Hello,

We sell recording gear to small bands, podcasters and travelling musicians. They need a pocket USB audio interface: a small desk-top box between their microphones or instruments and a computer or phone. We expect to sell 30,000 a year.

Four inputs on the front must each accept an XLR plug (IEC 61076-2-103) or a 6.35 mm jack plug (IEC 60603-11, 31 mm long), with 48 V for condenser microphones and a setting for a guitar. Each input needs its own gain control and signal lamp. Two people listen on 3.5 mm headphones at separate levels, and two 6.35 mm outputs at the back feed loudspeakers. Every setting should be reachable without a menu.

It connects by USB-C and should run from an ordinary 500 mA port, even with four microphones drawing 7 mA each. Some phones supply very little, so it must accept power from elsewhere too. It must also run 2.5 hours, with the 48 V off, on batteries sold in any shop. Changing them must take no tools and less than 10 N of thumb force.

It has to fit a bag pocket: at most 145 x 85 x 52 mm over everything that sticks out, and 250 g with batteries. Users also strap it to stands and cases with webbing 50 mm wide and 1.5 mm thick, so allow a 30 N outward pull at either end, high or low.

People are rough with it. Allow 25 N on a plug pushed into any front socket, 35 N at the loudspeaker outputs and 30 N pressed on any knob. It will fall off tables, about 75 cm, with batteries in. Use is indoors and dry.

Regards,
Product manager

## Design

**What has to share the box**

The connectors set the size. A 31 mm jack plug, a pair of batteries and a rear wall must fit one behind the other in 85 mm, and the controls must stand above them within 52 mm.

The first choice is the inputs. Separate XLR and jack sockets in one row need 4 x 21.6 + 4 x 15 = 146 mm, over the limit before any wall. With the jacks above the XLRs, the XLR's top at 36.8 mm, a board of 1.6, a jack of 12.5, a deck of 2 and a knob of 5 add up to 58 mm. So I use four bought combo sockets, each taking either plug, at 23.6 mm pitch. Their two screws sit on a diagonal. At one height, neighbouring screws would be 23.6 - 19 = 4.6 mm apart, and their heads are 5.5 mm wide.

For batteries I estimate 560 mA at 2.4 V, so 2.5 hours takes 1.4 Ah. That is more than an AAA cell holds, so I take two AA cells. Stacked, they would add 14.8 mm to a 46 mm height. Side by side they lie flat behind the sockets, in a bay 58 x 30 mm inside, and the two loudspeaker jacks stand beside it. A jack plug's tip ends about 1.8 mm short of the bay's front wall.

One low board would be simplest, but three of the four gain knobs stand over the cells. I use two boards. The input board, cut to an L around the bay, carries the combos and loudspeaker jacks. The control board hangs under the deck with the potentiometers, switches, lamps and USB-C sockets. A 26-pin header links them.

**Closing a case around plugs on two sides**

The sockets and jacks measure 74 mm over their noses, and the case is 64 mm deep inside. No board can be threaded into closed holes at both ends. So the seam steps to the centrelines: 26 mm high at the front, 20.5 at the rear and 32.5 at the ends, where the sliders are. The boards drop in and the shells close around them. The USB-C sockets sit inside the rear wall, so their windows can be whole, in the upper shell.

Each combo has one screw above the seam and one below, so three of the sockets also tie the shells together; the first one's upper screw holds an end frame. A 25 N push puts 12.5 N on each screw; over the 15.7 mm² under its head that is about 0.8 MPa. At the rear, the jack nut's 14 mm flange bears around a 9.6 mm hole: 35 N over 82 mm² is 0.4 MPa.

**Ends, feet and strap**

I could mould the feet and strap slots into the lower shell, but each slot would need its own slide in the mould. Separate end frames, drawn along the product's length, get the strap slot and the window over the sliders from the plain opening of the tool. They lift the floor 8.5 mm, so the webbing passes beneath.

Each frame slides over the shells' end. A hook catches behind the end wall at the top, and tongues under the floor are clamped by the case screws. The right frame has two tongues. The left has one, because the first socket stands where a second screw would go; that socket's upper screw clamps the frame's front instead.

The bar below the strap slot spans 58.5 mm. Taken as 3 x 7 mm with 30 N in the middle, it sees 439 / 24.5 = 18 MPa, against about 40 for ABS.

**Controls**

Gain knobs are 13.2 mm across at 20 mm pitch, and the two listening knobs are 16.8 mm. All press onto knurled 6 mm shafts and clear the deck by 0.5 mm, so a push goes through the shaft into the control board. The worst knob is 21 mm from a board screw. Treating 20 mm of the 1.6 mm board as a cantilever gives 630 / 8.5 = 74 MPa, and FR4 stands about 300.

Seven slide switches with 3 mm travel cover battery, 48 V, guitar, link, loopback, monitoring and mode. Their caps carry flanges that hide the slots at both ends of travel.

**The battery door**

Two tabs go in first, then a latch snaps. A straight latch finger would have only 0.4 mm between the door's inner face and the floor edge it must catch. I fold it into a hairpin, up into the bay and down again, 1.3 mm thick and 8 mm wide. I estimate 3 N to release it; over 13.7 mm that is 41 N·mm, or about 19 MPa at the bend and 30 on its tight inner curve, against 40 for ABS. The barb is square and catches 0.8 mm.

Ribs beside the contacts stop the cells before a fall crushes the springs.

**Processes and bought parts**

At 30,000 a year, the shells, frames, door, knobs, caps and headphone surround are injection moulded in ABS. The shells have 2 mm walls, 1.6 mm at the ends, and about 1° of draft. Slides form the front ports in both shells and the USB windows; the other side openings lie on the seam or are open at the top, and need none. The screw holes in the frames' tongues need slides too. Light pipes are clear green or red polycarbonate, gated at the foot, away from their optical faces. Contacts are stamped from 0.2 mm spring-hard 301 stainless strip and nickel plated, with bend radii of four thicknesses. Both boards are four-layer FR4, 1.0 and 1.6 mm thick. Sockets, jacks, potentiometers, switches, headers, screws and pads are bought.

**Order of assembly**

1. Lay the upper shell upside down; press in the light pipes and lay the mode cap in its notch.
2. Plug the battery leads into the input board, link the boards, and add the surround and the other caps.
3. Lower the boards in and drive five screws.
4. Push the contacts into the lower shell, glue in the pull ribbon, solder the leads and close the shells.
5. Slide on the frames; drive three case screws, then eight socket screws, and tighten two jack nuts.
6. Press on the knobs; fit cells, door and pads.

**Check against the brief**

- Size: met, 129 x 74 x 46 mm over sockets, bushes, knobs and pads, within 145 x 85 x 52.
- Mass: about 223 g with cells, against 250 g; an estimate, to be weighed.
- Plugs and connections: met for XLR, jack and USB-C plugs. The USB-C sockets' mouths lie 2.2 mm inside the wall's face, so the plug's body must enter the wall; the windows of 13 x 7 mm pass a body of 12.35 x 6.5 mm. The circuit is not drawn, so it is to be confirmed.
- Own gain and lamp for each input, separate listening levels, no menu: met, with six knobs, four signal lamps and seven switches.
- 500 mA port: missed at full load. Four microphones take 28 mA x 48 V = 1.34 W, or 270 mA at 5 V before losses. With loud headphones I estimate 550 mA in all. Up to about 13 mA of microphone current, the unit stays near 350 mA. At full load it needs the second USB-C socket or a stronger host. To meet the brief, the circuit must save at least 550 - 500 = 50 mA, with a headphone limit that acts while the 48 V is on and a 48 V converter with lower losses; the share of each has to be worked out, and the headphones may end up quieter. The 550 mA is an estimate, so the saving must grow if the first boards draw more. The model below doesn't contain this saving yet, and the unit can't be released without it.
- Power from elsewhere: a second USB-C socket is drawn for it; how the circuit shares the two supplies has to be worked out.
- 2.5 hours on cells: not shown yet. They take 1.4 Ah, and alkaline AA cells give only about 1.5 Ah at 500 mA, so the margin is thin; the 3 hours I aim at would take 1.7 Ah. The time at 560 mA has to be worked out from the cells' discharge curves, then tested, and the circuit must draw less if it falls short.
- Battery change: no tools, about 3 N by estimate, against 10 N; to be tested.
- Webbing: met, the slot is 58.5 x 4 mm for 50 x 1.5 mm. A strap run right under the unit covers the battery door.
- 30 N pull: met by calculation at the strap bar, 18 MPa against 40. The rest isn't shown: the top bar, the top hook's hold and the left frame's single tongue need sums before release, and are to be tested.
- 25 N at the front: not shown yet. The combos' screw heads press lightly, but the bending of the split wall has to be calculated and tested. The headphone jacks pass it through their solder joints, which need the same.
- 35 N at the rear: open too; the nut's seat is lightly loaded, but the wall's bending across the seam must be calculated, then tested.
- 30 N on a knob: met by calculation in the board; the potentiometer's own thrust limit is to be confirmed.
- 75 cm fall: to be tested. Knob tops are level with the frames, so an upside-down fall can strike them. I must follow that blow through shaft, potentiometer and board before release, and raise the frames if they can't take it.
- Indoor, dry use: met, as it needs no seals.

The thin places are the seam's lip at 0.8 to 1.0 mm, the floor over the frames' tongues at about 1.4 mm, and the nail recess at the door at 1.2 mm. They keep the case small but stay open: I still have to calculate their stress in a fall, thicken any that fails, and watch them in the drop test.

design.py (build123d, millimetres) builds the pieces and their assembly, and ends with product, the parts list, where each made piece names the folder of its shop programs. Its other words: bodies: what moves as one, the first standing still; joins: how the copies of a body hold; joints: a tree, each at 0 in the pose drawn; holds_by: the pair that keeps a setting, or hand, or load; stops: copies that meet at the end of a range; cables: drawn only; order: each copy with the way it comes from, and how far; show: about six seconds of the product at work; yearly: how many are made in a year; spec: the ratings, loads, sizes and flows of such a product; turn: leaves its place by turning. Part 1 of 2:

FILE: design.py
"""Pocket four-input USB audio interface: two moulded shells and two end frames round a stack of two boards."""
import math
from functools import cache

from build123d import *


# Case
HALF_WIDTH, HALF_DEPTH, HEIGHT = 64.5, 34, 46
WALL, DRAFT, SHUT_OFF = 2, 1, 3
PLAY, FLOAT = 0.1, 0.3  # between mouldings, and between a moulding and what the boards place
LEAN = math.tan(math.radians(DRAFT))
BELLY, DECK = 8.5, 40.5
FLOOR, CEILING = BELLY + WALL, DECK - WALL
FRONT_SEAM, END_SEAM = 26, 32.5
REAR_SEAM, LIP = 20.5, 1.5
CORNER_R, EDGE_R = 6.5, 2
SWEEP_X, SWEEP_ANGLE, SWEEP_R = 54, 47, 5
CHEEK_X, CHEEK_Z, CHEEK_R, RIDGE_X = 51.4, 34, 8, 61.1  # the line on which shells and frames meet
END_X, END_WALL, END_HALF, END_TOP = 63, 1.6, 31.5, 44.2
PANEL_LINES, PANEL_LINE = (9.4, 38.8), (0.3, 0.1)  # the fine lines that bound the front panel: heights, width and depth

# End frames
FRAME_HALF, FRAME_ROOT, FRAME_EDGE_R, FRAME_BLEND, FOOT_R = 33.9, 51, 2.3, 0.7, 5.5
PAD, PAD_D, PAD_X, PAD_Y = 0.5, 4, 60.2, 25
FOOT_LINE = [(55.8, 1.6), (58.2, 0.1)]
WINDOW_HALF, WINDOW_Z, WINDOW_R = 29, (11.3, 42), 4
STRAP_W, STRAP_H, STRAP_Z = 58.5, 4, 6
TONGUE_W, TONGUE_T, TONGUE_TIP, TONGUE_DRAFT = 7, 1.9, 48.3, 0.6
SHELF_X, HUMP = 58, 1.3  # the tongues root in a shelf that spans the frame; the floor rises over both
COLUMNS, COLUMN_D, COLUMN_Z = [(-52, 10.5), (52, 10.5), (52, -21.5)], 5.8, 25.4
HOOK_W, HOOK_TIP, HOOK_BARB = 12, 59.9, 0.7  # holds a frame's top behind the end wall
GUSSETS, GUSSET_T = (-21, -12), 1  # back the left end wall where no slider does
SCREW_CLEAR, SCREW_PILOT, HEAD_ROOM = 3.2, 2.3, 6  # for ST2.9

# Front: XLR (IEC 61076-2-103) and 6.35 mm jack (IEC 60603-11) combos, 3.5 mm headphone jacks
COMBO_PITCH, COMBO_D, COMBO_LENGTH = 23.6, 21.6, 24.8
COMBO_X = [-46 + k * COMBO_PITCH for k in range(4)]
EARS = [(-9.5, 10), (9.5, -10)]
EAR_Y, HEAD_Y = -31.8, -33.85
XLR_PINS = [(-4.1, 0), (4.1, 0), (0, -3.8)]
JACK_PLUG = 31  # a 6.35 mm plug's length from its shoulder; the bore is open behind for its tip
PHONE_X, PHONE_Z, PHONE_Y, PHONE_NOSE = 45.3, (16, 33), -30.6, 5.4
SURROUND_W, SURROUND_H, SURROUND_Z = 9, 25.6, 24.3

# Rear: 6.35 mm monitor jacks with M9 x 0.75 bushes, and windows for a USB-C plug's 12.35 x 6.5 overmould
MONITOR_X, MONITOR_Y, MONITOR_NOSE, MONITOR_BODY = (24, 40.5), 31.9, 9, (15, 23.5, 12.5)
BUSH_L, BUSH_PITCH, NUT_H = 4.9, 0.75, 2.3
JACK_STOP_AT, JACK_STOP = (sum(MONITOR_X) / 2, 15), (5, 1.2)  # a rib from the deck holds both jacks' inner ends down on a post
USB_X, USB_Y, USB_Z, USB_WINDOW = (-32, -14), 31.6, 32.1, (13, 7)

# Controls
GAIN_D, OUTPUT_D, KNOB_Z, KNOB_H, FLUTES = 13.2, 16.8, 41, 5, 24
MARKS, SCALE_ARC, MARK = 11, 270, (1.2, 0.4, 0.2)
GAIN_AT = [(-40 + 20 * k, 2.5) for k in range(4)]
OUTPUT_AT = [(43, 15), (43, -10.5)]
SHAFT_D, SHAFT_ROOT, SHAFT_TEETH, SHAFT_TOP = 6, 5.3, 18, 43  # 6 mm 18-tooth knurled shaft, 12.5 long
HUB_D, HUB_Z, GRIP = 8.6, 38.4, 0.25  # six ribs in the hub are crushed into the knurl's grooves
POT_BODY, TURN = (9.8, 11, 6.8), 300
LUGS, LUG_HOLE = [(-4.4, 0), (4.4, 0)], 2.2  # a pot's snap-in lugs, and their plated holes in the board
LAMP_AT = [(x - 8, y - 3) for x, y in GAIN_AT] + [(-48, 28.5)]
LAMP_D, PIPE_FOOT = 1.5, 4.6
NECK_D, CRUSH = 1.74, 0.1  # a light pipe's tight neck, and the crush of each rib that holds a cap on its stem
STROKE, BUTTON, SLOT = 3, (4.8, 4.2), (8.5, 4.8)
SWITCH_BODY, STEM, SIDE_STEM, TOP_STEM, SWITCH_X = (11, 5.5, 4), 2, 2.5, 6, 57.25
FLANGE, CAP_X, SIDE_CAP_H, TOP_CAP_H, CAP_SKIN = (12.4, 6.4, 1), 61.25, 3, 3.8, 1.4
LEFT_SLIDERS = {"battery": 18.5, "phantom": 2.5}
RIGHT_SLIDERS = {"link": -13.5, "loopback": 2.5, "monitor": 18.5}
GUITAR_AT = (-40, 17.5)
MODE_X, MODE_Y, MODE_PLATE, MODE_Z, MODE_SILL = 41.5, 30.5, 12.4, 37.2, 34
MODE_SWITCH_Y, MODE_WEB = 26.25, 22  # the web bears on the wall on both sides of the notch over the whole stroke

# Boards
INPUT_Z, INPUT_T, CONTROL_Z, CONTROL_T = 13.5, 1, 30.5, 1.6  # upper faces
INPUT_OUTLINE = [(-58.5, -30.4), (50, -30.4), (50, -25.5), (48, -25.5), (48, -17.5), (60, -17.5), (60, 6.5), (48.3, 6.5), (48.3, 31), (16.3, 31), (16.3, -5.4), (-58.5, -5.4)]
CONTROL_OUTLINE = [(-59.8, -6), (36.4, -6), (36.4, -30.4), (59.8, -30.4), (59.8, 31.2), (-59.8, 31.2)]
BOARD_SCREWS = [(-55.5, 27.7), (-30, 12), (11.5, 12), (55.5, 26.6), (55.5, -27.4)]
BOSS_D, BOSS_PILOT, BOARD_HOLE, COLUMN_HOLE = 4.6, 1.75, 2.4, 6.6  # for ST2.2
POSTS, POST_D = [(-56, -8.5), (-10.6, -8.5), (38.5, -27.5), (57, -15), (57, 3.5), (24.5, -3), JACK_STOP_AT], 3
LINK_AT, LINK_PINS, LINK_PITCH, LINK_PIN = (39.5, 2.25), 13, 2, 0.5
LINK_GRID = (LINK_PITCH, LINK_PITCH, LINK_PINS, 2)

# Bay for two AA cells (IEC LR6, 14.5 x 50.5 at most)
BAY_AT, BAY_L, BAY_W, BAY_TOP, BAY_ROOF = (-16.5, 12.4), 58, 30, 25, 1.5
CELL_L, NUB, CELL_Y, CELL_Z = 50.3, 1.2, 7.4, 17.4
PLUS_STOP, MINUS_STOP, STOP_Y, STOP_T = 23.9, 26.1, 11.3, 1.3  # a rib beside each leaf passes a nub; it holds a flat end 0.35 off the plus leaf, and stops the minus leaf after 1.9
SIGN, SIGN_X = (5, 1, 0.3), 17  # plus and minus in the bay's roof
RIBBON_W, RIBBON_T = 8, 0.1
DOOR_T, DOOR_REBATE, TAB_Y, TAB_W, TAB_TOP = 1.6, 0.8, 12.5, 4, 11.8
DOOR_TOP, TAB_X, ROOF_Z = BELLY + DOOR_T, -BAY_L / 2 - WALL - 0.2, BAY_TOP + BAY_ROOF
LATCH_W, LATCH_T, LATCH_ROOT, LATCH_BEND, LATCH_R = 8, 1.3, (26.3, 28), (28.7, 19.5), 0.55  # a hairpin: its root, and the centre and inner radius of its bend
SILL_X, BARB, THUMB_Z = 31.7, 0.8, 7  # the square barb lies on the floor's edge until 3 N on the thumb tab free it
STRIP, STRIP_R, LEAF_W, SHANK_W, FOLD_Z = 0.2, 0.8, 5.5, 3, 10.4
BACK, BACK_BAR, TAIL = BAY_TOP - FOLD_Z - STRIP_R - STRIP, 4, 1.5  # a contact's back up to the bay's roof, the bar across it, and the solder tail over the roof
SHANK_BITE = 0.25  # of each barb into its slot
# Each bend's angle and the flat after it. A leaf is drawn free, into the cell that presses it back; its narrow fold and short tip leave room for a reversed cell's nub
LEAF = [(135, 0.2), (21, 6.1), (70, 0.8)]
LEAD_D, LEAD_X, GUIDE_T, GUIDE_H = 1, 7.2, 0.9, 1.2  # ribs on the roof pinch the leads in a lane between the control board's pins
PLUG_AT, PLUG_PITCH, CELL_HEADER, CELL_PLUG = (19.7, -1.5), 2.5, (5.8, 7.4, 7), (4.1, 5.7, 7.8)  # JST XH, two poles

DOWN, UP = (Align.CENTER, Align.CENTER, Align.MAX), (Align.CENTER, Align.CENTER, Align.MIN)
FAR = 100  # reach of a cut that runs right out


def outline(*corners):
    """A flat figure through corners (u, v), or (u, v, radius) where they are rounded."""
    points = [c[:2] for c in corners]
    clockwise = sum(a[0] * b[1] - b[0] * a[1] for a, b in zip(points, points[1:] + points[:1])) < 0
    with BuildSketch() as figure:
        Polygon(*(points[::-1] if clockwise else points), align=None)
        for u, v, *radius in corners:
            if radius:
                fillet(figure.vertices().sort_by_distance((u, v, 0))[0], radius[0])
    return figure.sketch


def prism(plane, corners, half):
    """The outline on that plane, extruded to both sides."""
    with BuildPart() as body:
        with BuildSketch(plane.offset(-half)):
            add(outline(*corners))
        extrude(amount=2 * half)
    return body.part


def tapered(at, length, width, height, angle):
    """A drafted block that rises from at, or hangs from it if height is negative."""
    less = abs(height) * math.tan(math.radians(angle))
    with BuildPart() as block:
        for plane, half, mode in ((Plane.XZ, length / 2, Mode.ADD), (Plane.YZ, width / 2, Mode.INTERSECT)):
            add(prism(plane, [(-half, 0), (half, 0), (half - less, height), (less - half, height)], FAR), mode=mode)
    return block.part.translate(at)


def front(z, inset=0):
    """A point of the front wall's section, which leans in from its seam."""
    return -HALF_DEPTH + inset + LEAN * abs(z - FRONT_SEAM), z


def rear(z, inset=0):
    return HALF_DEPTH - inset - LEAN * abs(z - REAR_SEAM), z


def end_section(z, *radius):
    """An end wall's outline from its seam to z."""
    half = END_HALF - math.tan(math.radians(SHUT_OFF)) * abs(z - END_SEAM)
    return [(-END_HALF, END_SEAM), (END_HALF, END_SEAM), (half, z, *radius), (-half, z, *radius)]


def cheek_line(gap=0):
    """Where the right frame meets the shells, from the belly to the ridge."""
    return [(CHEEK_X + gap - LEAN * (CHEEK_Z - BELLY), BELLY), (CHEEK_X + gap, CHEEK_Z - gap / 2, CHEEK_R), (RIDGE_X + gap, END_TOP - gap / 2)]


@cache
def between_frames():
    right = [(cheek_line()[0][0], -FAR), *cheek_line(), (RIDGE_X, FAR)]
    return prism(Plane.XZ, right + [(-x, *rest) for x, *rest in right[::-1]], FAR)


def end_walls(z, *radius):
    """Both end walls of one shell, from the seam to z."""
    lean = math.copysign(LEAN, z - END_SEAM)
    with BuildPart() as walls:
        add(prism(Plane.XZ, [(END_X - inset - lean * (h - END_SEAM), h) for inset, h in ((0, END_SEAM), (0, z), (END_WALL, z), (END_WALL, END_SEAM))], FAR))
        mirror(about=Plane.YZ)
        add(prism(Plane.YZ, end_section(z, *radius), FAR), mode=Mode.INTERSECT)
    return walls.part


@cache
def front_ports():
    with BuildPart() as ports:
        with BuildSketch(Plane.XZ.offset(-EAR_Y - 0.5)):
            with Locations(*[(x, FRONT_SEAM) for x in COMBO_X]):
                Circle(COMBO_D / 2 + FLOAT)
                with Locations(*EARS):
                    Circle(SCREW_CLEAR / 2)
            with Locations((PHONE_X, SURROUND_Z)):
                SlotOverall(SURROUND_H + 2 * PLAY, SURROUND_W + 2 * PLAY, rotation=90)
        extrude(amount=FAR)
    return ports.part


@cache
def seam_ports():
    """Openings that lie half in each shell: the sliders' slots and the monitor jacks."""
    with BuildPart() as ports:
        for side, sliders in ((-1, LEFT_SLIDERS), (1, RIGHT_SLIDERS)):
            with BuildSketch(Plane.YZ.offset(side * CAP_X)):
                with Locations(*[(y, END_SEAM) for y in sliders.values()]):
                    RectangleRounded(*SLOT, 2)
            extrude(amount=side * FAR)
        with BuildSketch(Plane.XZ.offset(-MONITOR_Y)):
            with Locations(*[(x, REAR_SEAM) for x in MONITOR_X]):
                Circle(MONITOR_NOSE / 2 + FLOAT)
        extrude(amount=-FAR)
    return ports.part


def panel_lines():
    width, depth = PANEL_LINE
    return [prism(Plane.YZ, [(y + depth, z), (y - depth, z + width), (y - depth, z - width)], FAR) for y, z in map(front, PANEL_LINES)]


def usb_ports():
    with BuildPart() as ports:
        with BuildSketch(Plane.XZ.offset(WALL + 0.6 - HALF_DEPTH)):
            with Locations(*[(x, USB_Z) for x in USB_X]):
                RectangleRounded(*USB_WINDOW, 2.5)
        extrude(amount=-FAR)
    return ports.part


def mode_notch():
    with BuildPart() as notch:
        with BuildSketch(Plane((MODE_X, MODE_Y + 5.2, MODE_SILL))):
            RectangleRounded(MODE_PLATE + STROKE + FLOAT, 10, 0.6)
        extrude(amount=HEIGHT - MODE_SILL, taper=-2.5)
    return notch.part


def tongue(x, y, gap=0):
    """The frame's tongue that lies in the belly under the column at x, y; with gap, its pocket."""
    side = math.copysign(1, x)
    with BuildPart() as piece:
        with BuildSketch(Plane.YZ.offset(side * (END_X + 0.5))):
            with Locations((y, BELLY + TONGUE_T)):
                Rectangle(TONGUE_W + 2 * gap, TONGUE_T + 5 * gap, align=(Align.CENTER, Align.MAX))
        extrude(amount=END_X + 0.5 - TONGUE_TIP + gap, dir=(-side, 0, 0), taper=TONGUE_DRAFT)
    return piece.part


def shelf(half, gap=0):
    """The right frame's shelf, which lies under the floor's end level with its tongues; with gap, its rebate."""
    root, tip, top = END_X + 0.5, SHELF_X - gap, BELLY + TONGUE_T
    low, less = STRAP_Z + STRAP_H / 2 + 0.05, (root - tip) * math.tan(math.radians(TONGUE_DRAFT))
    return prism(Plane.XZ, [(root, low), (root, top), (tip, top - less), (tip, low + less)], half)


def gusset():
    """Ties the left end wall to the deck, and reaches down behind the lower shell's end wall."""
    wall, foot = END_WALL - END_X, END_SEAM - 2
    with BuildPart() as rib:
        add(prism(Plane.XZ, [(wall + 0.2, foot), (wall + 4, foot), (-SWEEP_X + 1, CEILING), (wall + 1, END_TOP - 1), (wall - 0.3, END_TOP - 1),
                             (wall - 0.3, END_SEAM), (wall + 0.15, END_SEAM)], FAR))
        add(tapered((0, 0, foot), 2 * HALF_WIDTH, GUSSET_T, END_TOP - foot, -0.6), mode=Mode.INTERSECT)
    return rib.part


def make_upper_shell():
    rise, web = HEIGHT + 2 - DECK, 19.5
    crest = SWEEP_X + rise / math.tan(math.radians(SWEEP_ANGLE))
    with BuildPart() as shell:
        add(prism(Plane.YZ, [
            front(FRONT_SEAM), (*front(HEIGHT), CORNER_R), (*rear(HEIGHT), CORNER_R), rear(REAR_SEAM), rear(REAR_SEAM, WALL / 2),
            rear(REAR_SEAM + LIP + PLAY, WALL / 2), rear(REAR_SEAM + LIP + PLAY, WALL), rear(CEILING, WALL), front(CEILING, WALL), front(FRONT_SEAM, WALL)], END_X))
        # the deck, which sweeps up to a ridge at each end
        add(prism(Plane.XZ, [(-crest, DECK + rise), (-SWEEP_X, DECK, SWEEP_R), (SWEEP_X, DECK, SWEEP_R), (crest, DECK + rise)], FAR), mode=Mode.SUBTRACT)
        fillet(shell.edges().filter_by(Axis.X).filter_by_position(Axis.Z, DECK - 0.01, DECK + 0.01), EDGE_R)
        add(between_frames(), mode=Mode.INTERSECT)
        # the end walls, notched for the frames' hooks, and their webs to the ridges
        add(end_walls(END_TOP, CORNER_R - 2.2) - tapered((0, 0, WINDOW_Z[1] - PLAY), 2 * HALF_WIDTH, HOOK_W + 1, 3, -SHUT_OFF))
        with Locations((0, 0, END_TOP)), GridLocations(2 * (RIDGE_X - 1), HOOK_W + 2 + web, 2, 2):
            Box(3.6, web, WALL, align=DOWN)
        with Locations(*[(0, y) for y in GUSSETS]):
            add(gusset())
        jack_top = INPUT_Z + MONITOR_BODY[2] + PLAY
        add(tapered((*JACK_STOP_AT, jack_top), *JACK_STOP, CEILING - jack_top, -0.6))
        # bosses for the case screws and the control board
        for places, foot, d, pilot in ((COLUMNS, COLUMN_Z, COLUMN_D, SCREW_PILOT), (BOARD_SCREWS, CONTROL_Z, BOSS_D, BOSS_PILOT)):
            with BuildSketch(Plane.XY.offset(foot)):
                with Locations(*places):
                    Circle(d / 2)
            extrude(amount=DECK - foot - 0.1, taper=-0.6)
            with Locations(*[(x, y, foot) for x, y in places]):
                Cone(pilot / 2 + 0.03, pilot / 2 - 0.09, CEILING + 0.5 - foot, align=UP, mode=Mode.SUBTRACT)
        with BuildSketch(Plane.XY.offset(CEILING)):
            with Locations(*GAIN_AT, *OUTPUT_AT):
                Circle(HUB_D / 2 + 0.5)
            with Locations(*LAMP_AT):
                Circle(LAMP_D / 2 + PLAY)
            with Locations(GUITAR_AT):
                RectangleRounded(*SLOT, 2)
        extrude(amount=WALL + 1, mode=Mode.SUBTRACT)
        add([front_ports(), seam_ports(), usb_ports(), mode_notch(), *panel_lines()], mode=Mode.SUBTRACT)
    return shell.part


def latch_window():
    """The latch's way through the floor and the bay's end wall, about the bay's middle."""
    top = LATCH_BEND[1] + LATCH_R + LATCH_T + 1
    with BuildPart() as window:
        add(prism(Plane.XZ, [(BAY_L / 2 - 1, BELLY), (SILL_X + 0.05, BELLY), (SILL_X, FLOOR), (SILL_X - 0.8, top), (BAY_L / 2 - 1, top)], FAR))
        add(tapered((SILL_X, 0, BELLY), FAR, LATCH_W + 0.5, top - BELLY, DRAFT), mode=Mode.INTERSECT)
    return window.part


def cell_stop(face):
    """A rib on the bay's end wall, with a ramp for the cell that comes in from below."""
    foot, knee, wall = TAB_TOP + 0.6, CELL_Z - 1, BAY_L / 2 + 0.5
    with BuildPart() as rib:
        add(prism(Plane.XZ, [(wall, foot), (face + 1.8, foot), (face + 0.08, knee), (face, BAY_TOP), (wall, BAY_TOP)], FAR))
        add(tapered((face, 0, foot), FAR, STOP_T, BAY_TOP - foot, -0.55), mode=Mode.INTERSECT)
    return rib.part


def tab_windows():
    """Where the door's tabs pass under the bay's end wall, about the bay's middle."""
    return [tapered((TAB_X + 1.5, side * TAB_Y, BELLY), 3.4, TAB_W + 0.6, TAB_TOP + 0.3 - BELLY, 3) for side in (-1, 1)]


def shank_slot():
    """A contact's slot in the bay's roof, beside the end wall at x = 0; a rib pinches the shank against the wall."""
    with BuildPart() as slot:
        with BuildSketch():
            Rectangle(1.2, SHANK_W, align=(Align.MAX, Align.CENTER))
            add(outline((-1.2, -0.8), (-1.2, 0.8), (0.03 - STRIP, 0.4), (0.03 - STRIP, -0.4)), mode=Mode.SUBTRACT)
        extrude(amount=BAY_ROOF)
    return slot.part

def make_lower_shell():
    shank_x = BAY_L / 2 - LEAN * (BAY_TOP + BAY_ROOF / 2 - DOOR_TOP)
    with BuildPart() as shell:
        add(prism(Plane.YZ, [
            front(FRONT_SEAM), (*front(BELLY), 0.5), (*rear(BELLY), 0.5), rear(REAR_SEAM), rear(REAR_SEAM, WALL / 2 + PLAY), rear(REAR_SEAM + LIP, WALL / 2 + PLAY),
            (HALF_DEPTH - WALL + 2 * LEAN * LIP, REAR_SEAM + LIP), rear(FLOOR, WALL), front(FLOOR, WALL), front(FRONT_SEAM, WALL)], END_X))
        add(between_frames(), mode=Mode.INTERSECT)
        add(tapered((0, 0, BELLY), 2 * (END_X - 1), 2 * end_section(BELLY)[2][0], WALL, -SHUT_OFF))
        add(end_walls(BELLY))
        # the floor steps up over each frame's shelf
        step = prism(Plane.XZ, [(SHELF_X - 1.7, FLOOR), (END_X - 1, FLOOR), (END_X - 1, FLOOR + HUMP), (SHELF_X - 1.6, FLOOR + HUMP)], FAR) & prism(Plane.YZ, end_section(BELLY), FAR)
        with PolarLocations(0, 2):
            add(step)
            add(shelf(HALF_DEPTH, 0.2), mode=Mode.SUBTRACT)
        # a column for each case screw, over the pocket for the frame's tongue and tied to the end wall
        for x, y in COLUMNS:
            side = math.copysign(1, x)
            add(tapered((side * (TONGUE_TIP + END_X - 2.6) / 2, y, FLOOR), END_X - TONGUE_TIP + 0.6, TONGUE_W + 3.4, HUMP, 3))
            add(tapered((side * (abs(x) + END_X - 1) / 2, y, FLOOR), END_X - 1 - abs(x), 1.4, COLUMN_Z - FLOOR - 1, 0.6))
            with Locations((x, y, COLUMN_Z)):
                Cone(COLUMN_D / 2 + LEAN * (COLUMN_Z - FLOOR), COLUMN_D / 2, COLUMN_Z - FLOOR, align=DOWN)
                Cone(SCREW_CLEAR / 2 - 0.05, SCREW_CLEAR / 2 + 0.15, COLUMN_Z - BELLY, align=DOWN, mode=Mode.SUBTRACT)
            add(tongue(x, y, 0.2), mode=Mode.SUBTRACT)
        with Locations(*[(x, y, FLOOR) for x, y in POSTS]):
            Cylinder(POST_D / 2, INPUT_Z - INPUT_T - FLOOR, align=UP)
        # the cell bay, open below
        with Locations(BAY_AT):
            add(tapered((0, 0, FLOOR), BAY_L + 2 * WALL, BAY_W + 2 * WALL, ROOF_Z - FLOOR, DRAFT))
            add(tapered((0, 0, DOOR_TOP), BAY_L, BAY_W, BAY_TOP - DOOR_TOP, DRAFT), mode=Mode.SUBTRACT)
            add(tapered((0, 0, DOOR_TOP), BAY_L + 2 * DOOR_REBATE, BAY_W + 2 * DOOR_REBATE, -DOOR_T, -3), mode=Mode.SUBTRACT)
            add([latch_window(), *tab_windows(), tapered((SILL_X + 2.5, 0, BELLY), 7, 12, 0.8, 3)], mode=Mode.SUBTRACT)
            with PolarLocations(0, 2):
                for side, face, bars in ((-1, PLUS_STOP, (0, 90)), (1, MINUS_STOP, (90,))):
                    with Locations((0, side * STOP_Y)):
                        add(cell_stop(face))
                    with Locations((shank_x, side * CELL_Y, BAY_TOP)):
                        add(shank_slot(), mode=Mode.SUBTRACT)
                    with Locations(*[Location((SIGN_X, side * CELL_Y, BAY_TOP), turn) for turn in bars]):
                        Box(*SIGN, align=UP, mode=Mode.SUBTRACT)
        # the leads' lane: a long fence, a rib that pinches the rear lead, and one that pinches both
        for leads, y, length in ((0, 7, 21), (1, BAY_AT[1], 8), (2, -1, 5)):
            with Locations((LEAD_X + (leads - 0.5) * LEAD_D + GUIDE_T * ((leads > 0) - 0.5), y, ROOF_Z)):
                Box(GUIDE_T, length, GUIDE_H, align=UP)
        add([front_ports(), seam_ports(), *panel_lines()], mode=Mode.SUBTRACT)
    return shell.part


def foot_line():
    """A frame's inner edge, from under its foot to over its top."""
    (heel, toe), (belly, cheek, ridge) = FOOT_LINE, cheek_line(PLAY)
    return [(toe[0], -FAR), toe, (*heel, 3), (*belly, 1), cheek, (*ridge, 1), (RIDGE_X + PLAY, FAR)]


def frame_pocket():
    """The room in the right frame for the shells' end, and the strap's way under it."""
    inner, top, low = FRAME_HALF - WALL, END_TOP + 0.35, BELLY - 0.25
    strap, bottom = STRAP_W / 2 + 0.25, STRAP_Z - STRAP_H / 2 - 0.25
    right = [(strap, bottom, STRAP_H / 2 + 0.2), (strap, low), (inner, low), (inner, top, CORNER_R - WALL)]
    with BuildPart() as pocket:
        with BuildSketch(Plane.YZ.offset(FRAME_ROOT)):
            add(outline(*right, *[(-y, *rest) for y, *rest in right[::-1]]))
        extrude(amount=END_X + 0.05 - FRAME_ROOT, taper=DRAFT)
    return pocket.part


def frame_hook():
    """It rides over the end wall's notch as the frame's top bar bows, and drops behind the wall."""
    root, under = END_X + 0.5, WINDOW_Z[1]
    barb, half = under - PLAY - HOOK_BARB, HOOK_W / 2
    with BuildPart() as hook:
        add(prism(Plane.XZ, [(root, under), (RIDGE_X, under), (RIDGE_X, barb), (RIDGE_X - 0.25, barb), (HOOK_TIP, under), (HOOK_TIP, under + 0.2),
                             (RIDGE_X + 0.2, under + 1.6), (root, under + 1.7)], FAR))
        add(prism(Plane.XY, [(root, -half), (root, half), (HOOK_TIP, half - 0.2), (HOOK_TIP, 0.2 - half)], FAR), mode=Mode.INTERSECT)
    return hook.part


@cache
def frame_blank():
    top, bottom = HEIGHT + LEAN * (RIDGE_X - FRAME_ROOT), PAD - LEAN * (PAD_X - FRAME_ROOT)
    with BuildPart() as frame:
        with BuildSketch(Plane.YZ.offset(FRAME_ROOT)):
            add(outline((-FRAME_HALF, bottom, FOOT_R), (FRAME_HALF, bottom, FOOT_R), (FRAME_HALF, top, CORNER_R), (-FRAME_HALF, top, CORNER_R)))
        extrude(amount=HALF_WIDTH - FRAME_ROOT, taper=DRAFT)
        with BuildSketch(Plane.YZ.offset(HALF_WIDTH)):
            with Locations((0, sum(WINDOW_Z) / 2)):
                RectangleRounded(2 * WINDOW_HALF, WINDOW_Z[1] - WINDOW_Z[0], WINDOW_R)
            with Locations((0, STRAP_Z)):
                SlotOverall(STRAP_W, STRAP_H)
        extrude(amount=END_X - 0.5 - HALF_WIDTH, mode=Mode.SUBTRACT)
        face = frame.faces().sort_by(Axis.X)[-1]
        strap, window = face.inner_wires().sort_by(Axis.Z)
        for wire, radius in ((face.outer_wire(), FRAME_EDGE_R), (window, 1.2), (strap, 0.8)):
            fillet(frame.edges().sort_by_distance(wire.edges().sort_by(SortBy.LENGTH)[-1].center())[0], radius)
        add(prism(Plane.XZ, [(0, -FAR), *foot_line(), (0, FAR)], FAR), mode=Mode.SUBTRACT)
        fillet(frame.edges().sort_by_distance((CHEEK_X, FRAME_HALF, REAR_SEAM))[0], FRAME_BLEND)
        add(frame_pocket(), mode=Mode.SUBTRACT)
        add([frame_hook(), shelf(FRAME_HALF - 1)])
    return frame.part


def frame_notches():
    """The left frame's cheek clears the first socket and its upper screw."""
    x, z = COMBO_X[0] + EARS[0][0], FRONT_SEAM + EARS[0][1]
    with BuildPart() as notches:
        with BuildSketch(Plane.XZ.offset(-EAR_Y - 0.5)):
            with Locations((COMBO_X[0], FRONT_SEAM)):
                Circle(COMBO_D / 2 + FLOAT)
            with Locations((x + 4, z)):
                SlotCenterToCenter(8, SCREW_CLEAR)
        extrude(amount=FAR)
    return notches.part


def make_frame(side):
    with BuildPart() as frame:
        add(frame_blank() if side > 0 else frame_blank().mirror(Plane.YZ))
        for x, y in COLUMNS:
            if x * side > 0:
                add(tongue(x, y))
                with Locations((x, y, BELLY - 1)):
                    Cylinder(SCREW_CLEAR / 2, TONGUE_T + 2, align=UP, mode=Mode.SUBTRACT)
                    Cylinder(HEAD_ROOM / 2, BELLY, align=DOWN, mode=Mode.SUBTRACT)
        if side < 0:
            add(frame_notches(), mode=Mode.SUBTRACT)
    return frame.part


def make_left_frame():
    return make_frame(-1)


def make_right_frame():
    return make_frame(1)


def make_knob(d):
    """A fluted knob with a dished top; z = 0 is the skirt's edge."""
    r, top_r, hub, under = d / 2, d / 2 - 0.2, HUB_Z - KNOB_Z, KNOB_H - 1.9
    flute = 0.045 * d
    with BuildPart() as knob:
        with BuildSketch(Plane.XZ):
            with BuildLine():
                Polyline((0, KNOB_H - 0.6), (0, under), (r - 1.35, under), (r - 1.25, 0), (r, 0), (top_r, KNOB_H - 0.7), (top_r - 0.7, KNOB_H), (top_r - 1.7, KNOB_H))
                TangentArc((0, KNOB_H - 0.6), (top_r - 1.7, KNOB_H), tangent=(1, 0))
            make_face()
        revolve(axis=Axis.Z)
        with PolarLocations(r + flute - 0.3, FLUTES, start_angle=180 / FLUTES):
            Cone(flute, flute + 0.25, KNOB_H, align=UP, mode=Mode.SUBTRACT)
        with Locations((0, 0, KNOB_H)), PolarLocations(top_r - 1.45, MARKS, 90 - SCALE_ARC / 2, SCALE_ARC, endpoint=True):
            Box(*MARK, align=DOWN, mode=Mode.SUBTRACT)
        with BuildSketch(Plane.XY.offset(under)):
            Circle(HUB_D / 2)
        extrude(amount=hub - under, taper=DRAFT)
        with BuildSketch(Plane.XY.offset(hub)):
            Circle(SHAFT_D / 2 + PLAY)
            with PolarLocations((SHAFT_ROOT - GRIP) / 2, 6, start_angle=180 / SHAFT_TEETH):
                Polygon((0, 0), (0.7, -0.45), (0.7, 0.45), align=None, mode=Mode.SUBTRACT)
        extrude(amount=SHAFT_TOP - HUB_Z, mode=Mode.SUBTRACT)
        with Locations((0, 0, hub)):
            Cone(SHAFT_D / 2 + 0.3, SHAFT_ROOT / 2 - 0.2, 1.3, align=UP, mode=Mode.SUBTRACT)
            Cylinder(SHAFT_D / 2 - 0.7, SHAFT_TOP - HUB_Z + 0.7, align=UP, mode=Mode.SUBTRACT)
    return knob.part


def make_gain_knob():
    return make_knob(GAIN_D)


def make_output_knob():
    return make_knob(OUTPUT_D)


def make_cap(height):
    """A slider's cap; z = 0 is the face of its flange behind the wall."""
    with BuildPart() as cap:
        with BuildSketch():
            RectangleRounded(*BUTTON, 1.9)
        extrude(amount=height)
        draft(cap.faces().sort_by(Axis.Z)[1:-1], Plane.XY, DRAFT)
        fillet(cap.edges().group_by(Axis.Z)[-1], 0.6)
        Box(*FLANGE, align=DOWN)
        chamfer(cap.edges().filter_by(Axis.X).filter_by_position(Axis.Z, 0, 0).sort_by(SortBy.LENGTH)[-2:], 0.4)  # leads the closing shells past
        # the stem's socket, with four crush ribs and a lead-in
        with BuildSketch(Plane.XY.offset(-FLANGE[2])):
            Rectangle(STEM + 0.2, STEM + 0.2)
            with PolarLocations(STEM / 2 - CRUSH, 4):
                Polygon((0, 0), (0.3, -0.4), (0.3, 0.4), align=None, mode=Mode.SUBTRACT)
        extrude(amount=height - CAP_SKIN + FLANGE[2], mode=Mode.SUBTRACT)
        add(tapered((0, 0, -FLANGE[2]), STEM + 0.5, STEM + 0.5, 0.7, 30), mode=Mode.SUBTRACT)
    return cap.part


def make_side_cap():
    return make_cap(SIDE_CAP_H)


def make_top_cap():
    return make_cap(TOP_CAP_H)


def make_mode_cap():
    """A plate with a nub in the deck's rear edge, on a forked web inside the wall; its origin is at MODE_Y, MODE_Z."""
    top, foot, middle = DECK - 0.2 - MODE_Z, CONTROL_Z + 0.7 - MODE_Z, 1.7
    with BuildPart() as cap:
        for length, width, height in ((MODE_PLATE, 3, top), (3, 2.4, top + 1)):
            with BuildSketch(Plane((0, middle, 0))):
                SlotOverall(length, width)
            extrude(amount=height, taper=DRAFT)
            fillet(cap.edges().group_by(Axis.Z)[-1], 0.9)
        add(tapered((0, -0.3, 0), MODE_WEB, 2.6, CEILING - FLOAT - MODE_Z, DRAFT))  # flange under the deck
        add(tapered((0, -0.1, 0), MODE_WEB, 2.2, foot, DRAFT))  # runs between the switch and the wall
        chamfer(cap.edges().filter_by(Axis.X).group_by(Axis.Z)[0], 0.5)
        add(tapered((0, 0, END_SEAM + STEM / 2 - MODE_Z), STEM + 0.1, 4, -3, -DRAFT), mode=Mode.SUBTRACT)
        add(tapered((0, 0, foot), STEM + 2, 6, 1.2, 45), mode=Mode.SUBTRACT)  # the fork's lead-in
    return cap.part


def make_light_pipe():
    """It hangs over a chip LED, its neck pressed into the deck up to the shoulder."""
    shoulder, tip = CEILING - CONTROL_Z - FLOAT, DECK - CONTROL_Z - FLOAT + 0.15
    with BuildPart() as pipe:
        with BuildSketch(Plane.XZ):
            add(outline((1.25, 0), (PIPE_FOOT / 2, 0), (PIPE_FOOT / 2 - 0.05, 2.2), (1.5, 2.6), (1.3, shoulder), (NECK_D / 2, shoulder),
                        (NECK_D / 2, shoulder + 1.4), (LAMP_D / 2, shoulder + 1.8), (LAMP_D / 2, tip, 0.3), (0, tip), (0, 1.2), (1.2, 1.2)))
        revolve(axis=Axis.Z)
    return pipe.part


def make_surround():
    """z = 0 is the face of its flange behind the front wall."""
    with BuildPart() as surround:
        with BuildSketch():
            SlotOverall(SURROUND_H, SURROUND_W, rotation=90)
        extrude(amount=HALF_DEPTH + EAR_Y - 0.25)
        chamfer(surround.edges().group_by(Axis.Z)[-1], 0.2)
        with BuildSketch():
            SlotOverall(SURROUND_H + 1.4, SURROUND_W + 2, rotation=90)
        extrude(amount=EAR_Y - PHONE_Y + FLOAT)
        with Locations(*[(0, z - SURROUND_Z) for z in PHONE_Z]):
            Hole(PHONE_NOSE / 2 + FLOAT)
    return surround.part


def latch_width():
    """The latch's width, which tapers both ways from the door's inner face."""
    return tapered((SILL_X, 0, DOOR_TOP), FAR, LATCH_W, BAY_TOP - DOOR_TOP, DRAFT) + tapered((SILL_X, 0, DOOR_TOP), FAR, LATCH_W, THUMB_Z - DOOR_TOP, DRAFT)


def make_door():
    (x, z), face, catch, outer = LATCH_BEND, SILL_X - 0.2, FLOOR + PLAY, LATCH_R + LATCH_T
    with BuildPart() as door:
        add(tapered((0, 0, DOOR_TOP), BAY_L + 2 * DOOR_REBATE - 0.3, BAY_W + 2 * DOOR_REBATE - 0.3, -DOOR_T, DRAFT))
        with Locations((LATCH_ROOT[1], 0, DOOR_TOP)):
            Box(5, LATCH_W + 0.8, DOOR_T, align=(Align.MIN, Align.CENTER, Align.MAX), mode=Mode.SUBTRACT)
        # the hairpin rises from the door, and comes down again past the barb to the thumb tab
        with BuildSketch(Plane.XZ.offset(-LATCH_W)):
            with BuildLine():
                Polyline((x - outer, z), (LATCH_ROOT[0], DOOR_TOP), (LATCH_ROOT[1], DOOR_TOP), (x - LATCH_R, z))
                ThreePointArc((x - LATCH_R, z), (x, z + LATCH_R), (x + LATCH_R, z))
                Polyline((x + LATCH_R, z), (face - LATCH_T - 0.1, catch), (face - LATCH_T, THUMB_Z), (face - 0.08, THUMB_Z), (face, catch),
                         (SILL_X + BARB, catch), (SILL_X + BARB, catch + 0.4), (face - 0.4, catch + 3.8), (x + outer, z))
                ThreePointArc((x + outer, z), (x, z + outer), (x - outer, z))
            make_face()
        add(extrude(amount=2 * LATCH_W, mode=Mode.PRIVATE) & latch_width())
        with Locations((0, -TAB_Y), (0, TAB_Y)):
            add(prism(Plane.XZ, [(TAB_X + 2.6, BELLY), (TAB_X + 0.1, BELLY), (TAB_X + 0.1, FLOOR + 0.05), (TAB_X - 1.2, FLOOR + 0.05),
                                 (TAB_X - 1.2, TAB_TOP - 0.3), (TAB_X, TAB_TOP), (TAB_X + 2.6, TAB_TOP)], TAB_W / 2))
    return door.part


def shank(tail):
    """The corners of a contact's barbed shank, across and along it."""
    half = SHANK_W / 2 - PLAY
    edge = [(half, 0), (half, 0.4), (SHANK_W / 2 + SHANK_BITE, 0.4), (half, BAY_ROOF)] + [(half, BAY_ROOF + tail)] * (tail > 0)
    return edge + [(-across, along) for across, along in edge[::-1]]


def make_contact(leaves, tail):
    """A back that lies on the bay's end wall (x = 0), with leaves folded up from its foot (z = 0)."""
    middle, heading = STRIP_R + STRIP / 2, -90
    with BuildPart() as contact:
        with BuildSketch(Plane.XZ.offset(-LEAF_W / 2)) as section:
            with BuildLine():
                end = Line((STRIP / 2, BACK), (STRIP / 2, STRIP_R + STRIP)) @ 1
                for angle, flat in LEAF:
                    end = JernArc(end, Vector(1, 0).rotate(Axis.Z, heading), middle, angle) @ 1
                    heading += angle
                    end = PolarLine(end, flat, heading) @ 1
            trace(line_width=STRIP)
        leaf = extrude(amount=LEAF_W, mode=Mode.PRIVATE)
        with Locations(*[(0, y) for y in leaves]):
            add(leaf)
        with BuildSketch(Plane.YZ):
            with Locations((0, BACK + STRIP_R + STRIP)):
                Rectangle(leaves[-1] - leaves[0] + LEAF_W, BACK_BAR, align=(Align.CENTER, Align.MAX))
                with Locations(*[(y, 0) for y in leaves]):
                    add(outline(*shank(tail)))
        extrude(amount=STRIP)
    return contact.part


def make_cell_contact():
    return make_contact([0], TAIL)


def make_bridge_contact():
    return make_contact([-CELL_Y, CELL_Y], 0)


def make_input_board():
    with BuildPart() as board:
        with BuildSketch():
            add(outline(*[(*corner, 0.9) for corner in INPUT_OUTLINE]))
        extrude(amount=INPUT_T)
    return board.part


def make_control_board():
    with BuildPart() as board:
        with BuildSketch():
            add(outline(*[(*corner, 1) for corner in CONTROL_OUTLINE]))
            for places, d in ((BOARD_SCREWS, BOARD_HOLE), (COLUMNS, COLUMN_HOLE)):
                with Locations(*places):
                    Circle(d / 2, mode=Mode.SUBTRACT)
            with Locations(*GAIN_AT, *OUTPUT_AT), Locations(*LUGS):
                Circle(LUG_HOLE / 2, mode=Mode.SUBTRACT)
            with Locations(JACK_STOP_AT):
                SlotOverall(JACK_STOP[0] + 1.8, JACK_STOP[1] + 1.2, mode=Mode.SUBTRACT)
        extrude(amount=CONTROL_T)
    return board.part


# Bought parts, to their outer sizes and without their solder pins

def make_combo_socket():
    """z points out of the panel, from the face of the ears."""
    nose, ring, groove, insert = 5.4, 4.2, 9.7, 7.85
    with BuildPart() as socket:
        with BuildSketch():
            Circle(COMBO_D / 2)
            Rectangle(14, FRONT_SEAM - INPUT_Z, align=(Align.CENTER, Align.MAX))
        extrude(amount=-COMBO_LENGTH)
        with BuildSketch():
            SlotArc(Edge.make_line(*EARS), 4.8)
            with Locations(*EARS):
                Circle(SCREW_PILOT / 2, mode=Mode.SUBTRACT)
        extrude(amount=-8)
        Cylinder(COMBO_D / 2, ring, align=UP)
        fillet(socket.edges().group_by(Axis.Z)[-1], 0.4)
        with Locations((0, 0, ring)):
            Cylinder(groove, 16, align=DOWN, mode=Mode.SUBTRACT)
        with BuildSketch():
            add(outline((0, 0), (-9, 13), (9, 13)))
        extrude(amount=ring, mode=Mode.SUBTRACT)
        with Locations((0, 0, nose)):
            Cylinder(insert, 18, align=DOWN)
            fillet(socket.edges().group_by(Axis.Z)[-1], 0.5)
            with Locations((0, insert)):  # the XLR plug's keyway
                Box(3.6, 1.4, 17, align=DOWN, mode=Mode.SUBTRACT)
            CounterSinkHole(3.25, 3.8, JACK_PLUG, 90)
            with Locations(*XLR_PINS):
                CounterSinkHole(1.3, 1.75, 13, 90)
        with PolarLocations(insert - 0.1, 1, start_angle=140):
            with Locations((0, 0, nose - 2)):
                Sphere(0.7)
    return socket.part


def make_combo_contact():
    with BuildPart() as contact:
        Box(0.4, 1.6, 11.8, align=UP)
    return contact.part


def make_combo_retainer():
    with BuildPart() as retainer:
        add(prism(Plane.YZ, [(9.6, -11.8), (9.3, -11.8), (9.3, -3), (8.2, 0.8, 1), (9.4, 2.4), (9.6, 2.2), (8.5, 0.8, 0.7), (9.6, -3)], 1.7))
    return retainer.part

def make_screw(d, length, head_d, head_h):
    """A cross-recessed screw with a rounded head, which bears on z = 0."""
    with BuildPart() as screw:
        with BuildSketch(Plane.XZ):
            with BuildLine():
                Polyline((0, head_h), (0, -length), (d / 6, -length), (d / 2, 0.6 * d - length), (d / 2, 0), (head_d / 2, 0), (head_d / 2, 0.45 * head_h))
                TangentArc((0, head_h), (head_d / 2, 0.45 * head_h), tangent=(1, 0))
            make_face()
        revolve(axis=Axis.Z)
        with PolarLocations(0, 2, angular_range=180):
            add(prism(Plane.XZ, [(-0.55 * d, head_h), (0.55 * d, head_h), (0.15 * d, 0), (-0.15 * d, 0)], 0.12 * d), mode=Mode.SUBTRACT)
    return screw.part


def make_phone_jack():
    """z points out of the panel, from the body's face."""
    with BuildPart() as jack:
        Box(6.4, 5, 12, align=DOWN)
        Cylinder(PHONE_NOSE / 2, 3.7, align=UP)
        with Locations((0, 0, 3.7)):
            Hole(1.8, 14.5)
        fillet(jack.edges().group_by(Axis.Z)[-1], 0.35)
    return jack.part


def make_monitor_jack():
    width, length, height = MONITOR_BODY
    with BuildPart() as jack:
        with Locations((0, 0, INPUT_Z - REAR_SEAM)):
            Box(width, length, height, align=(Align.CENTER, Align.MAX, Align.MIN))
        with BuildSketch(Plane.XZ):
            Circle(MONITOR_NOSE / 2)
        extrude(amount=-BUSH_L)
        with BuildSketch(Plane.XZ.offset(-BUSH_L)):
            Circle(3.25)
        extrude(amount=length + BUSH_L, mode=Mode.SUBTRACT)
    return jack.part


def make_jack_nut():
    with BuildPart() as nut:
        Cylinder(7, 0.5, align=UP)
        with BuildSketch():
            RegularPolygon(5.5, 6, major_radius=False)
        extrude(amount=NUT_H)
        Hole(MONITOR_NOSE / 2)
    return nut.part


def make_usb_socket():
    """y points out of the panel, from the mouth; z = 0 is the middle of the mouth."""
    length, depth = 7.3, 6.2
    with BuildPart() as socket:
        with BuildSketch(Plane.XZ):
            SlotOverall(8.94, 2 * (USB_Z - CONTROL_Z))
        extrude(amount=length)
        with BuildSketch(Plane.XZ):
            SlotOverall(8.34, 2.56)
        extrude(amount=depth, mode=Mode.SUBTRACT)
        with Locations((0, -0.8, 0)):  # the tongue
            Box(6.7, depth - 0.6, 0.7, align=(Align.CENTER, Align.MAX, Align.CENTER))
    return socket.part


def make_pot():
    with BuildPart() as pot:
        Box(*POT_BODY, align=UP)
        with Locations((0, 0, POT_BODY[2])):
            Hole(SHAFT_D / 2 + 0.03, 4)
    return pot.part


def make_pot_shaft():
    knurl = 5
    with BuildPart() as shaft:
        with BuildSketch(Plane.XY.offset(SHAFT_TOP - CONTROL_Z)):
            Polygon(*[Vector((SHAFT_D, SHAFT_ROOT)[k % 2] / 2, 0).rotate(Axis.Z, k * 180 / SHAFT_TEETH) for k in range(2 * SHAFT_TEETH)], align=None)
        extrude(amount=-knurl)
        with Locations((0, 0, SHAFT_TOP - CONTROL_Z - knurl)):
            Cylinder(SHAFT_D / 2, SHAFT_TOP - CONTROL_Z - knurl - POT_BODY[2] + 4, align=DOWN)
    return shaft.part


def make_switch(upright):
    """A slide switch's frame; the stem runs along x, and points up or to +y."""
    with BuildPart() as switch:
        Box(*SWITCH_BODY, align=UP)
        with Locations((0, 0, SWITCH_BODY[2]) if upright else (0, SWITCH_BODY[1] / 2, SWITCH_BODY[2] / 2)):
            Box(STEM + STROKE, *((STEM + 0.1, 4) if upright else (4, STEM + 0.1)), mode=Mode.SUBTRACT)
    return switch.part


def make_stem(upright):
    with BuildPart() as stem:
        if upright:
            with Locations((0, 0, SWITCH_BODY[2] - 2)):
                Box(STEM, STEM, TOP_STEM + 2, align=UP)
        else:
            with Locations((0, SWITCH_BODY[1] / 2 - 2, SWITCH_BODY[2] / 2)):
                Box(STEM, SIDE_STEM + 2, STEM, align=(Align.CENTER, Align.MIN, Align.CENTER))
    return stem.part


def make_link_header():
    with BuildPart() as header:
        Box(LINK_PINS * LINK_PITCH, 2 * LINK_PITCH, 2, align=UP)
        with GridLocations(*LINK_GRID):
            Box(LINK_PIN, LINK_PIN, 2, align=UP, mode=Mode.SUBTRACT)
    return header.part


def make_link_pin():
    with BuildPart() as pin:
        Box(LINK_PIN, LINK_PIN, CONTROL_Z - CONTROL_T - INPUT_Z - 1, align=UP)
    return pin.part


def make_link_socket():
    with BuildPart() as socket:
        Box(LINK_PINS * LINK_PITCH, 2 * LINK_PITCH, 4.5, align=DOWN)
        with GridLocations(*LINK_GRID):
            Box(LINK_PIN, LINK_PIN, 4.5, align=DOWN, mode=Mode.SUBTRACT)
    return socket.part


def make_cell():
    with BuildPart() as cell:
        Cylinder(7.15, CELL_L - NUB, align=UP)
        chamfer(cell.edges().filter_by(GeomType.CIRCLE), 0.4)
        Cylinder(2.55, CELL_L, align=UP)
    return cell.part


def make_cell_header():
    with BuildPart() as header:
        Box(*CELL_HEADER, align=UP)
        with Locations((0, 0, 2)):
            Box(CELL_PLUG[0] - 0.04, *CELL_PLUG[1:], align=UP, mode=Mode.SUBTRACT)
    return header.part


def make_cell_plug():
    with BuildPart() as plug:
        Box(*CELL_PLUG, align=UP)
    return plug.part


def make_ribbon():
    """Glued to the bay's front wall, it runs over both cells and ends folded under the rear one."""
    top, low = BAY_TOP - RIBBON_T / 2, DOOR_TOP + RIBBON_T / 2
    path = [(side * (BAY_W / 2 - RIBBON_T / 2 - LEAN * (z - DOOR_TOP)), z) for side, z in ((-1, low + 2), (-1, top), (1, top), (1, low))]
    with BuildPart() as ribbon:
        with BuildSketch(Plane.YZ.offset(-RIBBON_W / 2)):
            with BuildLine():
                FilletPolyline(*path, (0, low), radius=2)
            trace(line_width=RIBBON_T)
        extrude(amount=RIBBON_W)
    return ribbon.part


def make_pad():
    with BuildPart() as pad:
        Cylinder(PAD_D / 2, PAD, align=DOWN)
    return pad.part


SIDE_SWITCHES = {**{name: Location((-SWITCH_X, y, CONTROL_Z), (0, 0, 90)) for name, y in LEFT_SLIDERS.items()},
                 **{name: Location((SWITCH_X, y, CONTROL_Z), (0, 0, -90)) for name, y in RIGHT_SLIDERS.items()},
                 "mode": Location((MODE_X, MODE_SWITCH_Y, CONTROL_Z))}
STEM_AT = {name: STROKE / 2 if name in LEFT_SLIDERS else -STROKE / 2 for name in SIDE_SWITCHES}
FACING_OUT = Rot(90, 0, 0)

if __name__ == "__main__":
    gain_knob, output_knob, side_cap, pipe = make_gain_knob(), make_output_knob(), make_side_cap(), make_light_pipe()
    combo, combo_contact, retainer, phone, monitor = make_combo_socket(), make_combo_contact(), make_combo_retainer(), make_phone_jack(), make_monitor_jack()
    pot, shaft, switch, stem = make_pot(), make_pot_shaft(), make_switch(False), make_stem(False)
    socket_screw, case_screw, board_screw = make_screw(2.9, 10, 5.5, 1.5), make_screw(2.9, 25, 5.5, 2.4), make_screw(2.2, 9.5, 4.2, 1.8)
    cell, cell_contact, pad, link_pin, jack_nut, usb = make_cell(), make_cell_contact(), make_pad(), make_link_pin(), make_jack_nut(), make_usb_socket()
    combos = [Pos(x, EAR_Y, FRONT_SEAM) * FACING_OUT for x in COMBO_X]
    stems = [place * Pos(STEM_AT[name], 0) for name, place in SIDE_SWITCHES.items()]
    bay, guitar = Pos(*BAY_AT), Pos(*GUITAR_AT, CONTROL_Z)
    on_end_wall = Pos(LEAN * (FOLD_Z - DOOR_TOP) - BAY_L / 2, 0, FOLD_Z) * Rot(0, DRAFT, 0)
    tongue_z = BELLY + math.tan(math.radians(TONGUE_DRAFT)) * (END_X + 0.5 - COLUMNS[1][0])
    assembly = Compound(children=[
        Location() * make_lower_shell(),  # Lower shell-1
        Location() * make_upper_shell(),  # Upper shell-1
        Location() * make_left_frame(),  # Left frame-1
        Location() * make_right_frame(),  # Right frame-1
        Pos(0, 0, INPUT_Z - INPUT_T) * make_input_board(),  # Input board-1
        Pos(0, 0, CONTROL_Z - CONTROL_T) * make_control_board(),  # Control board-1
        Pos(*LINK_AT, INPUT_Z) * make_link_header(),  # Link header-1
        *[Pos(*LINK_AT, INPUT_Z) * place * link_pin for place in GridLocations(*LINK_GRID)],  # Link pin
        Pos(*LINK_AT, CONTROL_Z - CONTROL_T) * make_link_socket(),  # Link socket-1
        *[place * combo for place in combos],  # Combo socket
        *[place * Rot(0, 0, math.degrees(math.atan2(v, u))) * Pos(math.hypot(u, v) + 0.8, 0, -7.6) * combo_contact for place in combos for u, v in XLR_PINS],  # Combo contact
        *[place * retainer for place in combos],  # Combo retainer
        *[Pos(x + u, HEAD_Y, FRONT_SEAM + v) * FACING_OUT * Rot(0, 0, 45) * socket_screw for x in COMBO_X for u, v in EARS],  # Socket screw
        *[Pos(PHONE_X, PHONE_Y, z) * FACING_OUT * phone for z in PHONE_Z],  # Headphone jack
        Pos(PHONE_X, EAR_Y, SURROUND_Z) * FACING_OUT * make_surround(),  # Surround-1
        *[Pos(x, MONITOR_Y, REAR_SEAM) * monitor for x in MONITOR_X],  # Monitor jack
        *[Pos(x, HALF_DEPTH, REAR_SEAM) * Rot(-90, 0, 0) * jack_nut for x in MONITOR_X],  # Jack nut
        *[Pos(x, USB_Y, USB_Z) * usb for x in USB_X],  # USB socket
        *[Pos(x, y, CONTROL_Z) * pot for x, y in GAIN_AT],  # Gain pot
        *[Pos(x, y, CONTROL_Z) * shaft for x, y in GAIN_AT],  # Gain shaft
        *[Pos(x, y, KNOB_Z) * gain_knob for x, y in GAIN_AT],  # Gain knob
        *[Pos(x, y, CONTROL_Z) * pot for x, y in OUTPUT_AT],  # Output pot
        *[Pos(x, y, CONTROL_Z) * shaft for x, y in OUTPUT_AT],  # Output shaft
        *[Pos(x, y, KNOB_Z) * output_knob for x, y in OUTPUT_AT],  # Output knob
        *[place * switch for place in SIDE_SWITCHES.values()],  # Side switch
        *[place * stem for place in stems],  # Side stem
        *[place * Pos(0, CAP_X - SWITCH_X, END_SEAM - CONTROL_Z) * Rot(-90, 0, 0) * side_cap for place in stems[:-1]],  # Side cap
        Pos(MODE_X - STROKE / 2, MODE_Y, MODE_Z) * make_mode_cap(),  # Mode cap-1
        guitar * make_switch(True),  # Top switch-1
        guitar * Pos(-STROKE / 2, 0) * make_stem(True),  # Top stem-1
        guitar * Pos(-STROKE / 2, 0, SWITCH_BODY[2] + TOP_STEM + CAP_SKIN - TOP_CAP_H) * make_top_cap(),  # Top cap-1
        *[Pos(x, y, CONTROL_Z + FLOAT) * pipe for x, y in LAMP_AT[:-1]],  # Signal light pipe
        Pos(*LAMP_AT[-1], CONTROL_Z + FLOAT) * pipe,  # Power light pipe-1
        *[Pos(x, y, CONTROL_Z - CONTROL_T) * Rot(180, 0, 0) * board_screw for x, y in BOARD_SCREWS],  # Board screw
        *[Pos(x, y, tongue_z) * Rot(180, 0, 0) * case_screw for x, y in COLUMNS],  # Case screw
        bay * on_end_wall * make_bridge_contact(),  # Bridge contact-1
        *[bay * Rot(0, 0, 180) * Pos(0, side * CELL_Y) * on_end_wall * cell_contact for side in (1, -1)],  # Cell contact
        *[bay * Rot(0, 0, turn) * Pos(PLUS_STOP + NUB - CELL_L, -CELL_Y, CELL_Z) * Rot(0, 90, 0) * cell for turn in (0, 180)],  # Cell
        Pos(*PLUG_AT, INPUT_Z) * make_cell_header(),  # Cell header-1
        Pos(*PLUG_AT, INPUT_Z + 2) * make_cell_plug(),  # Cell plug-1
        bay * make_ribbon(),  # Pull ribbon-1
        bay * make_door(),  # Battery door-1
        *[Pos(u * PAD_X, v * PAD_Y, PAD) * pad for u in (-1, 1) for v in (-1, 1)],  # Rubber pad
    ])


def copies(piece, count):
    return [f"{piece}-{k + 1}" for k in range(count)]


def made(folder, material, finish, **more):
    return {"folder": folder, "material": material, "finish": finish, **more}


def bought(name, material, finish, grams, **more):
    return {"bought": name, "material": material, "finish": finish, "grams": grams, **more}


GREY, BLUE, BLACK = "#454545 plastic", "#1f2f6e plastic", "#1e1e20 plastic"
COMBO = "XLR / 6.35 mm combo socket, latchless, horizontal PCB mount"
HEADER = "board stacking pin header 2 x 13, 2 mm pitch"
GAIN_POT, OUTPUT_POT = "potentiometer 9 mm, dual 10k reverse log, vertical, knurled shaft", "potentiometer 9 mm, dual 10k log, vertical, knurled shaft"
SIDE_SWITCH, TOP_SWITCH = "slide switch DPDT 30 V 0.3 A, 3 mm travel, side stem", "slide switch DPDT 30 V 0.3 A, 3 mm travel, upright stem"
KNOBS = {**{f"gain {k + 1}": ("Gain", k + 1, at) for k, at in enumerate(GAIN_AT)}, **{f"output {'AB'[k]}": ("Output", k + 1, at) for k, at in enumerate(OUTPUT_AT)}}
SLIDERS = {**{name: ("Side", k + 1, f"Side cap-{k + 1}", place.position, (0, -1, 0)) for k, (name, place) in enumerate(SIDE_SWITCHES.items())},
           "mode": ("Side", len(SIDE_SWITCHES), "Mode cap-1", (MODE_X, MODE_SWITCH_Y, CONTROL_Z), (1, 0, 0)),
           "guitar": ("Top", 1, "Top cap-1", (*GUITAR_AT, CONTROL_Z), (1, 0, 0))}
ON_INPUT_BOARD = [*copies("Combo socket", 4), *copies("Monitor jack", 2), "Headphone jack-1", "Link header-1", "Cell header-1"]
ON_CONTROL_BOARD = [*copies("Gain pot", 4), *copies("Output pot", 2), *copies("Side switch", 6), "Top switch-1", "Headphone jack-2", *copies("USB socket", 2), "Link socket-1"]
CONTACTS = ["Bridge contact-1", *copies("Cell contact", 2)]
PIPES = [*copies("Signal light pipe", 4), "Power light pipe-1"]
ABOVE, BELOW, AHEAD = {"from": [0, 0, 1], "travel": 40}, {"from": [0, 0, -1], "travel": 40}, {"from": [0, -1, 0], "travel": 20}
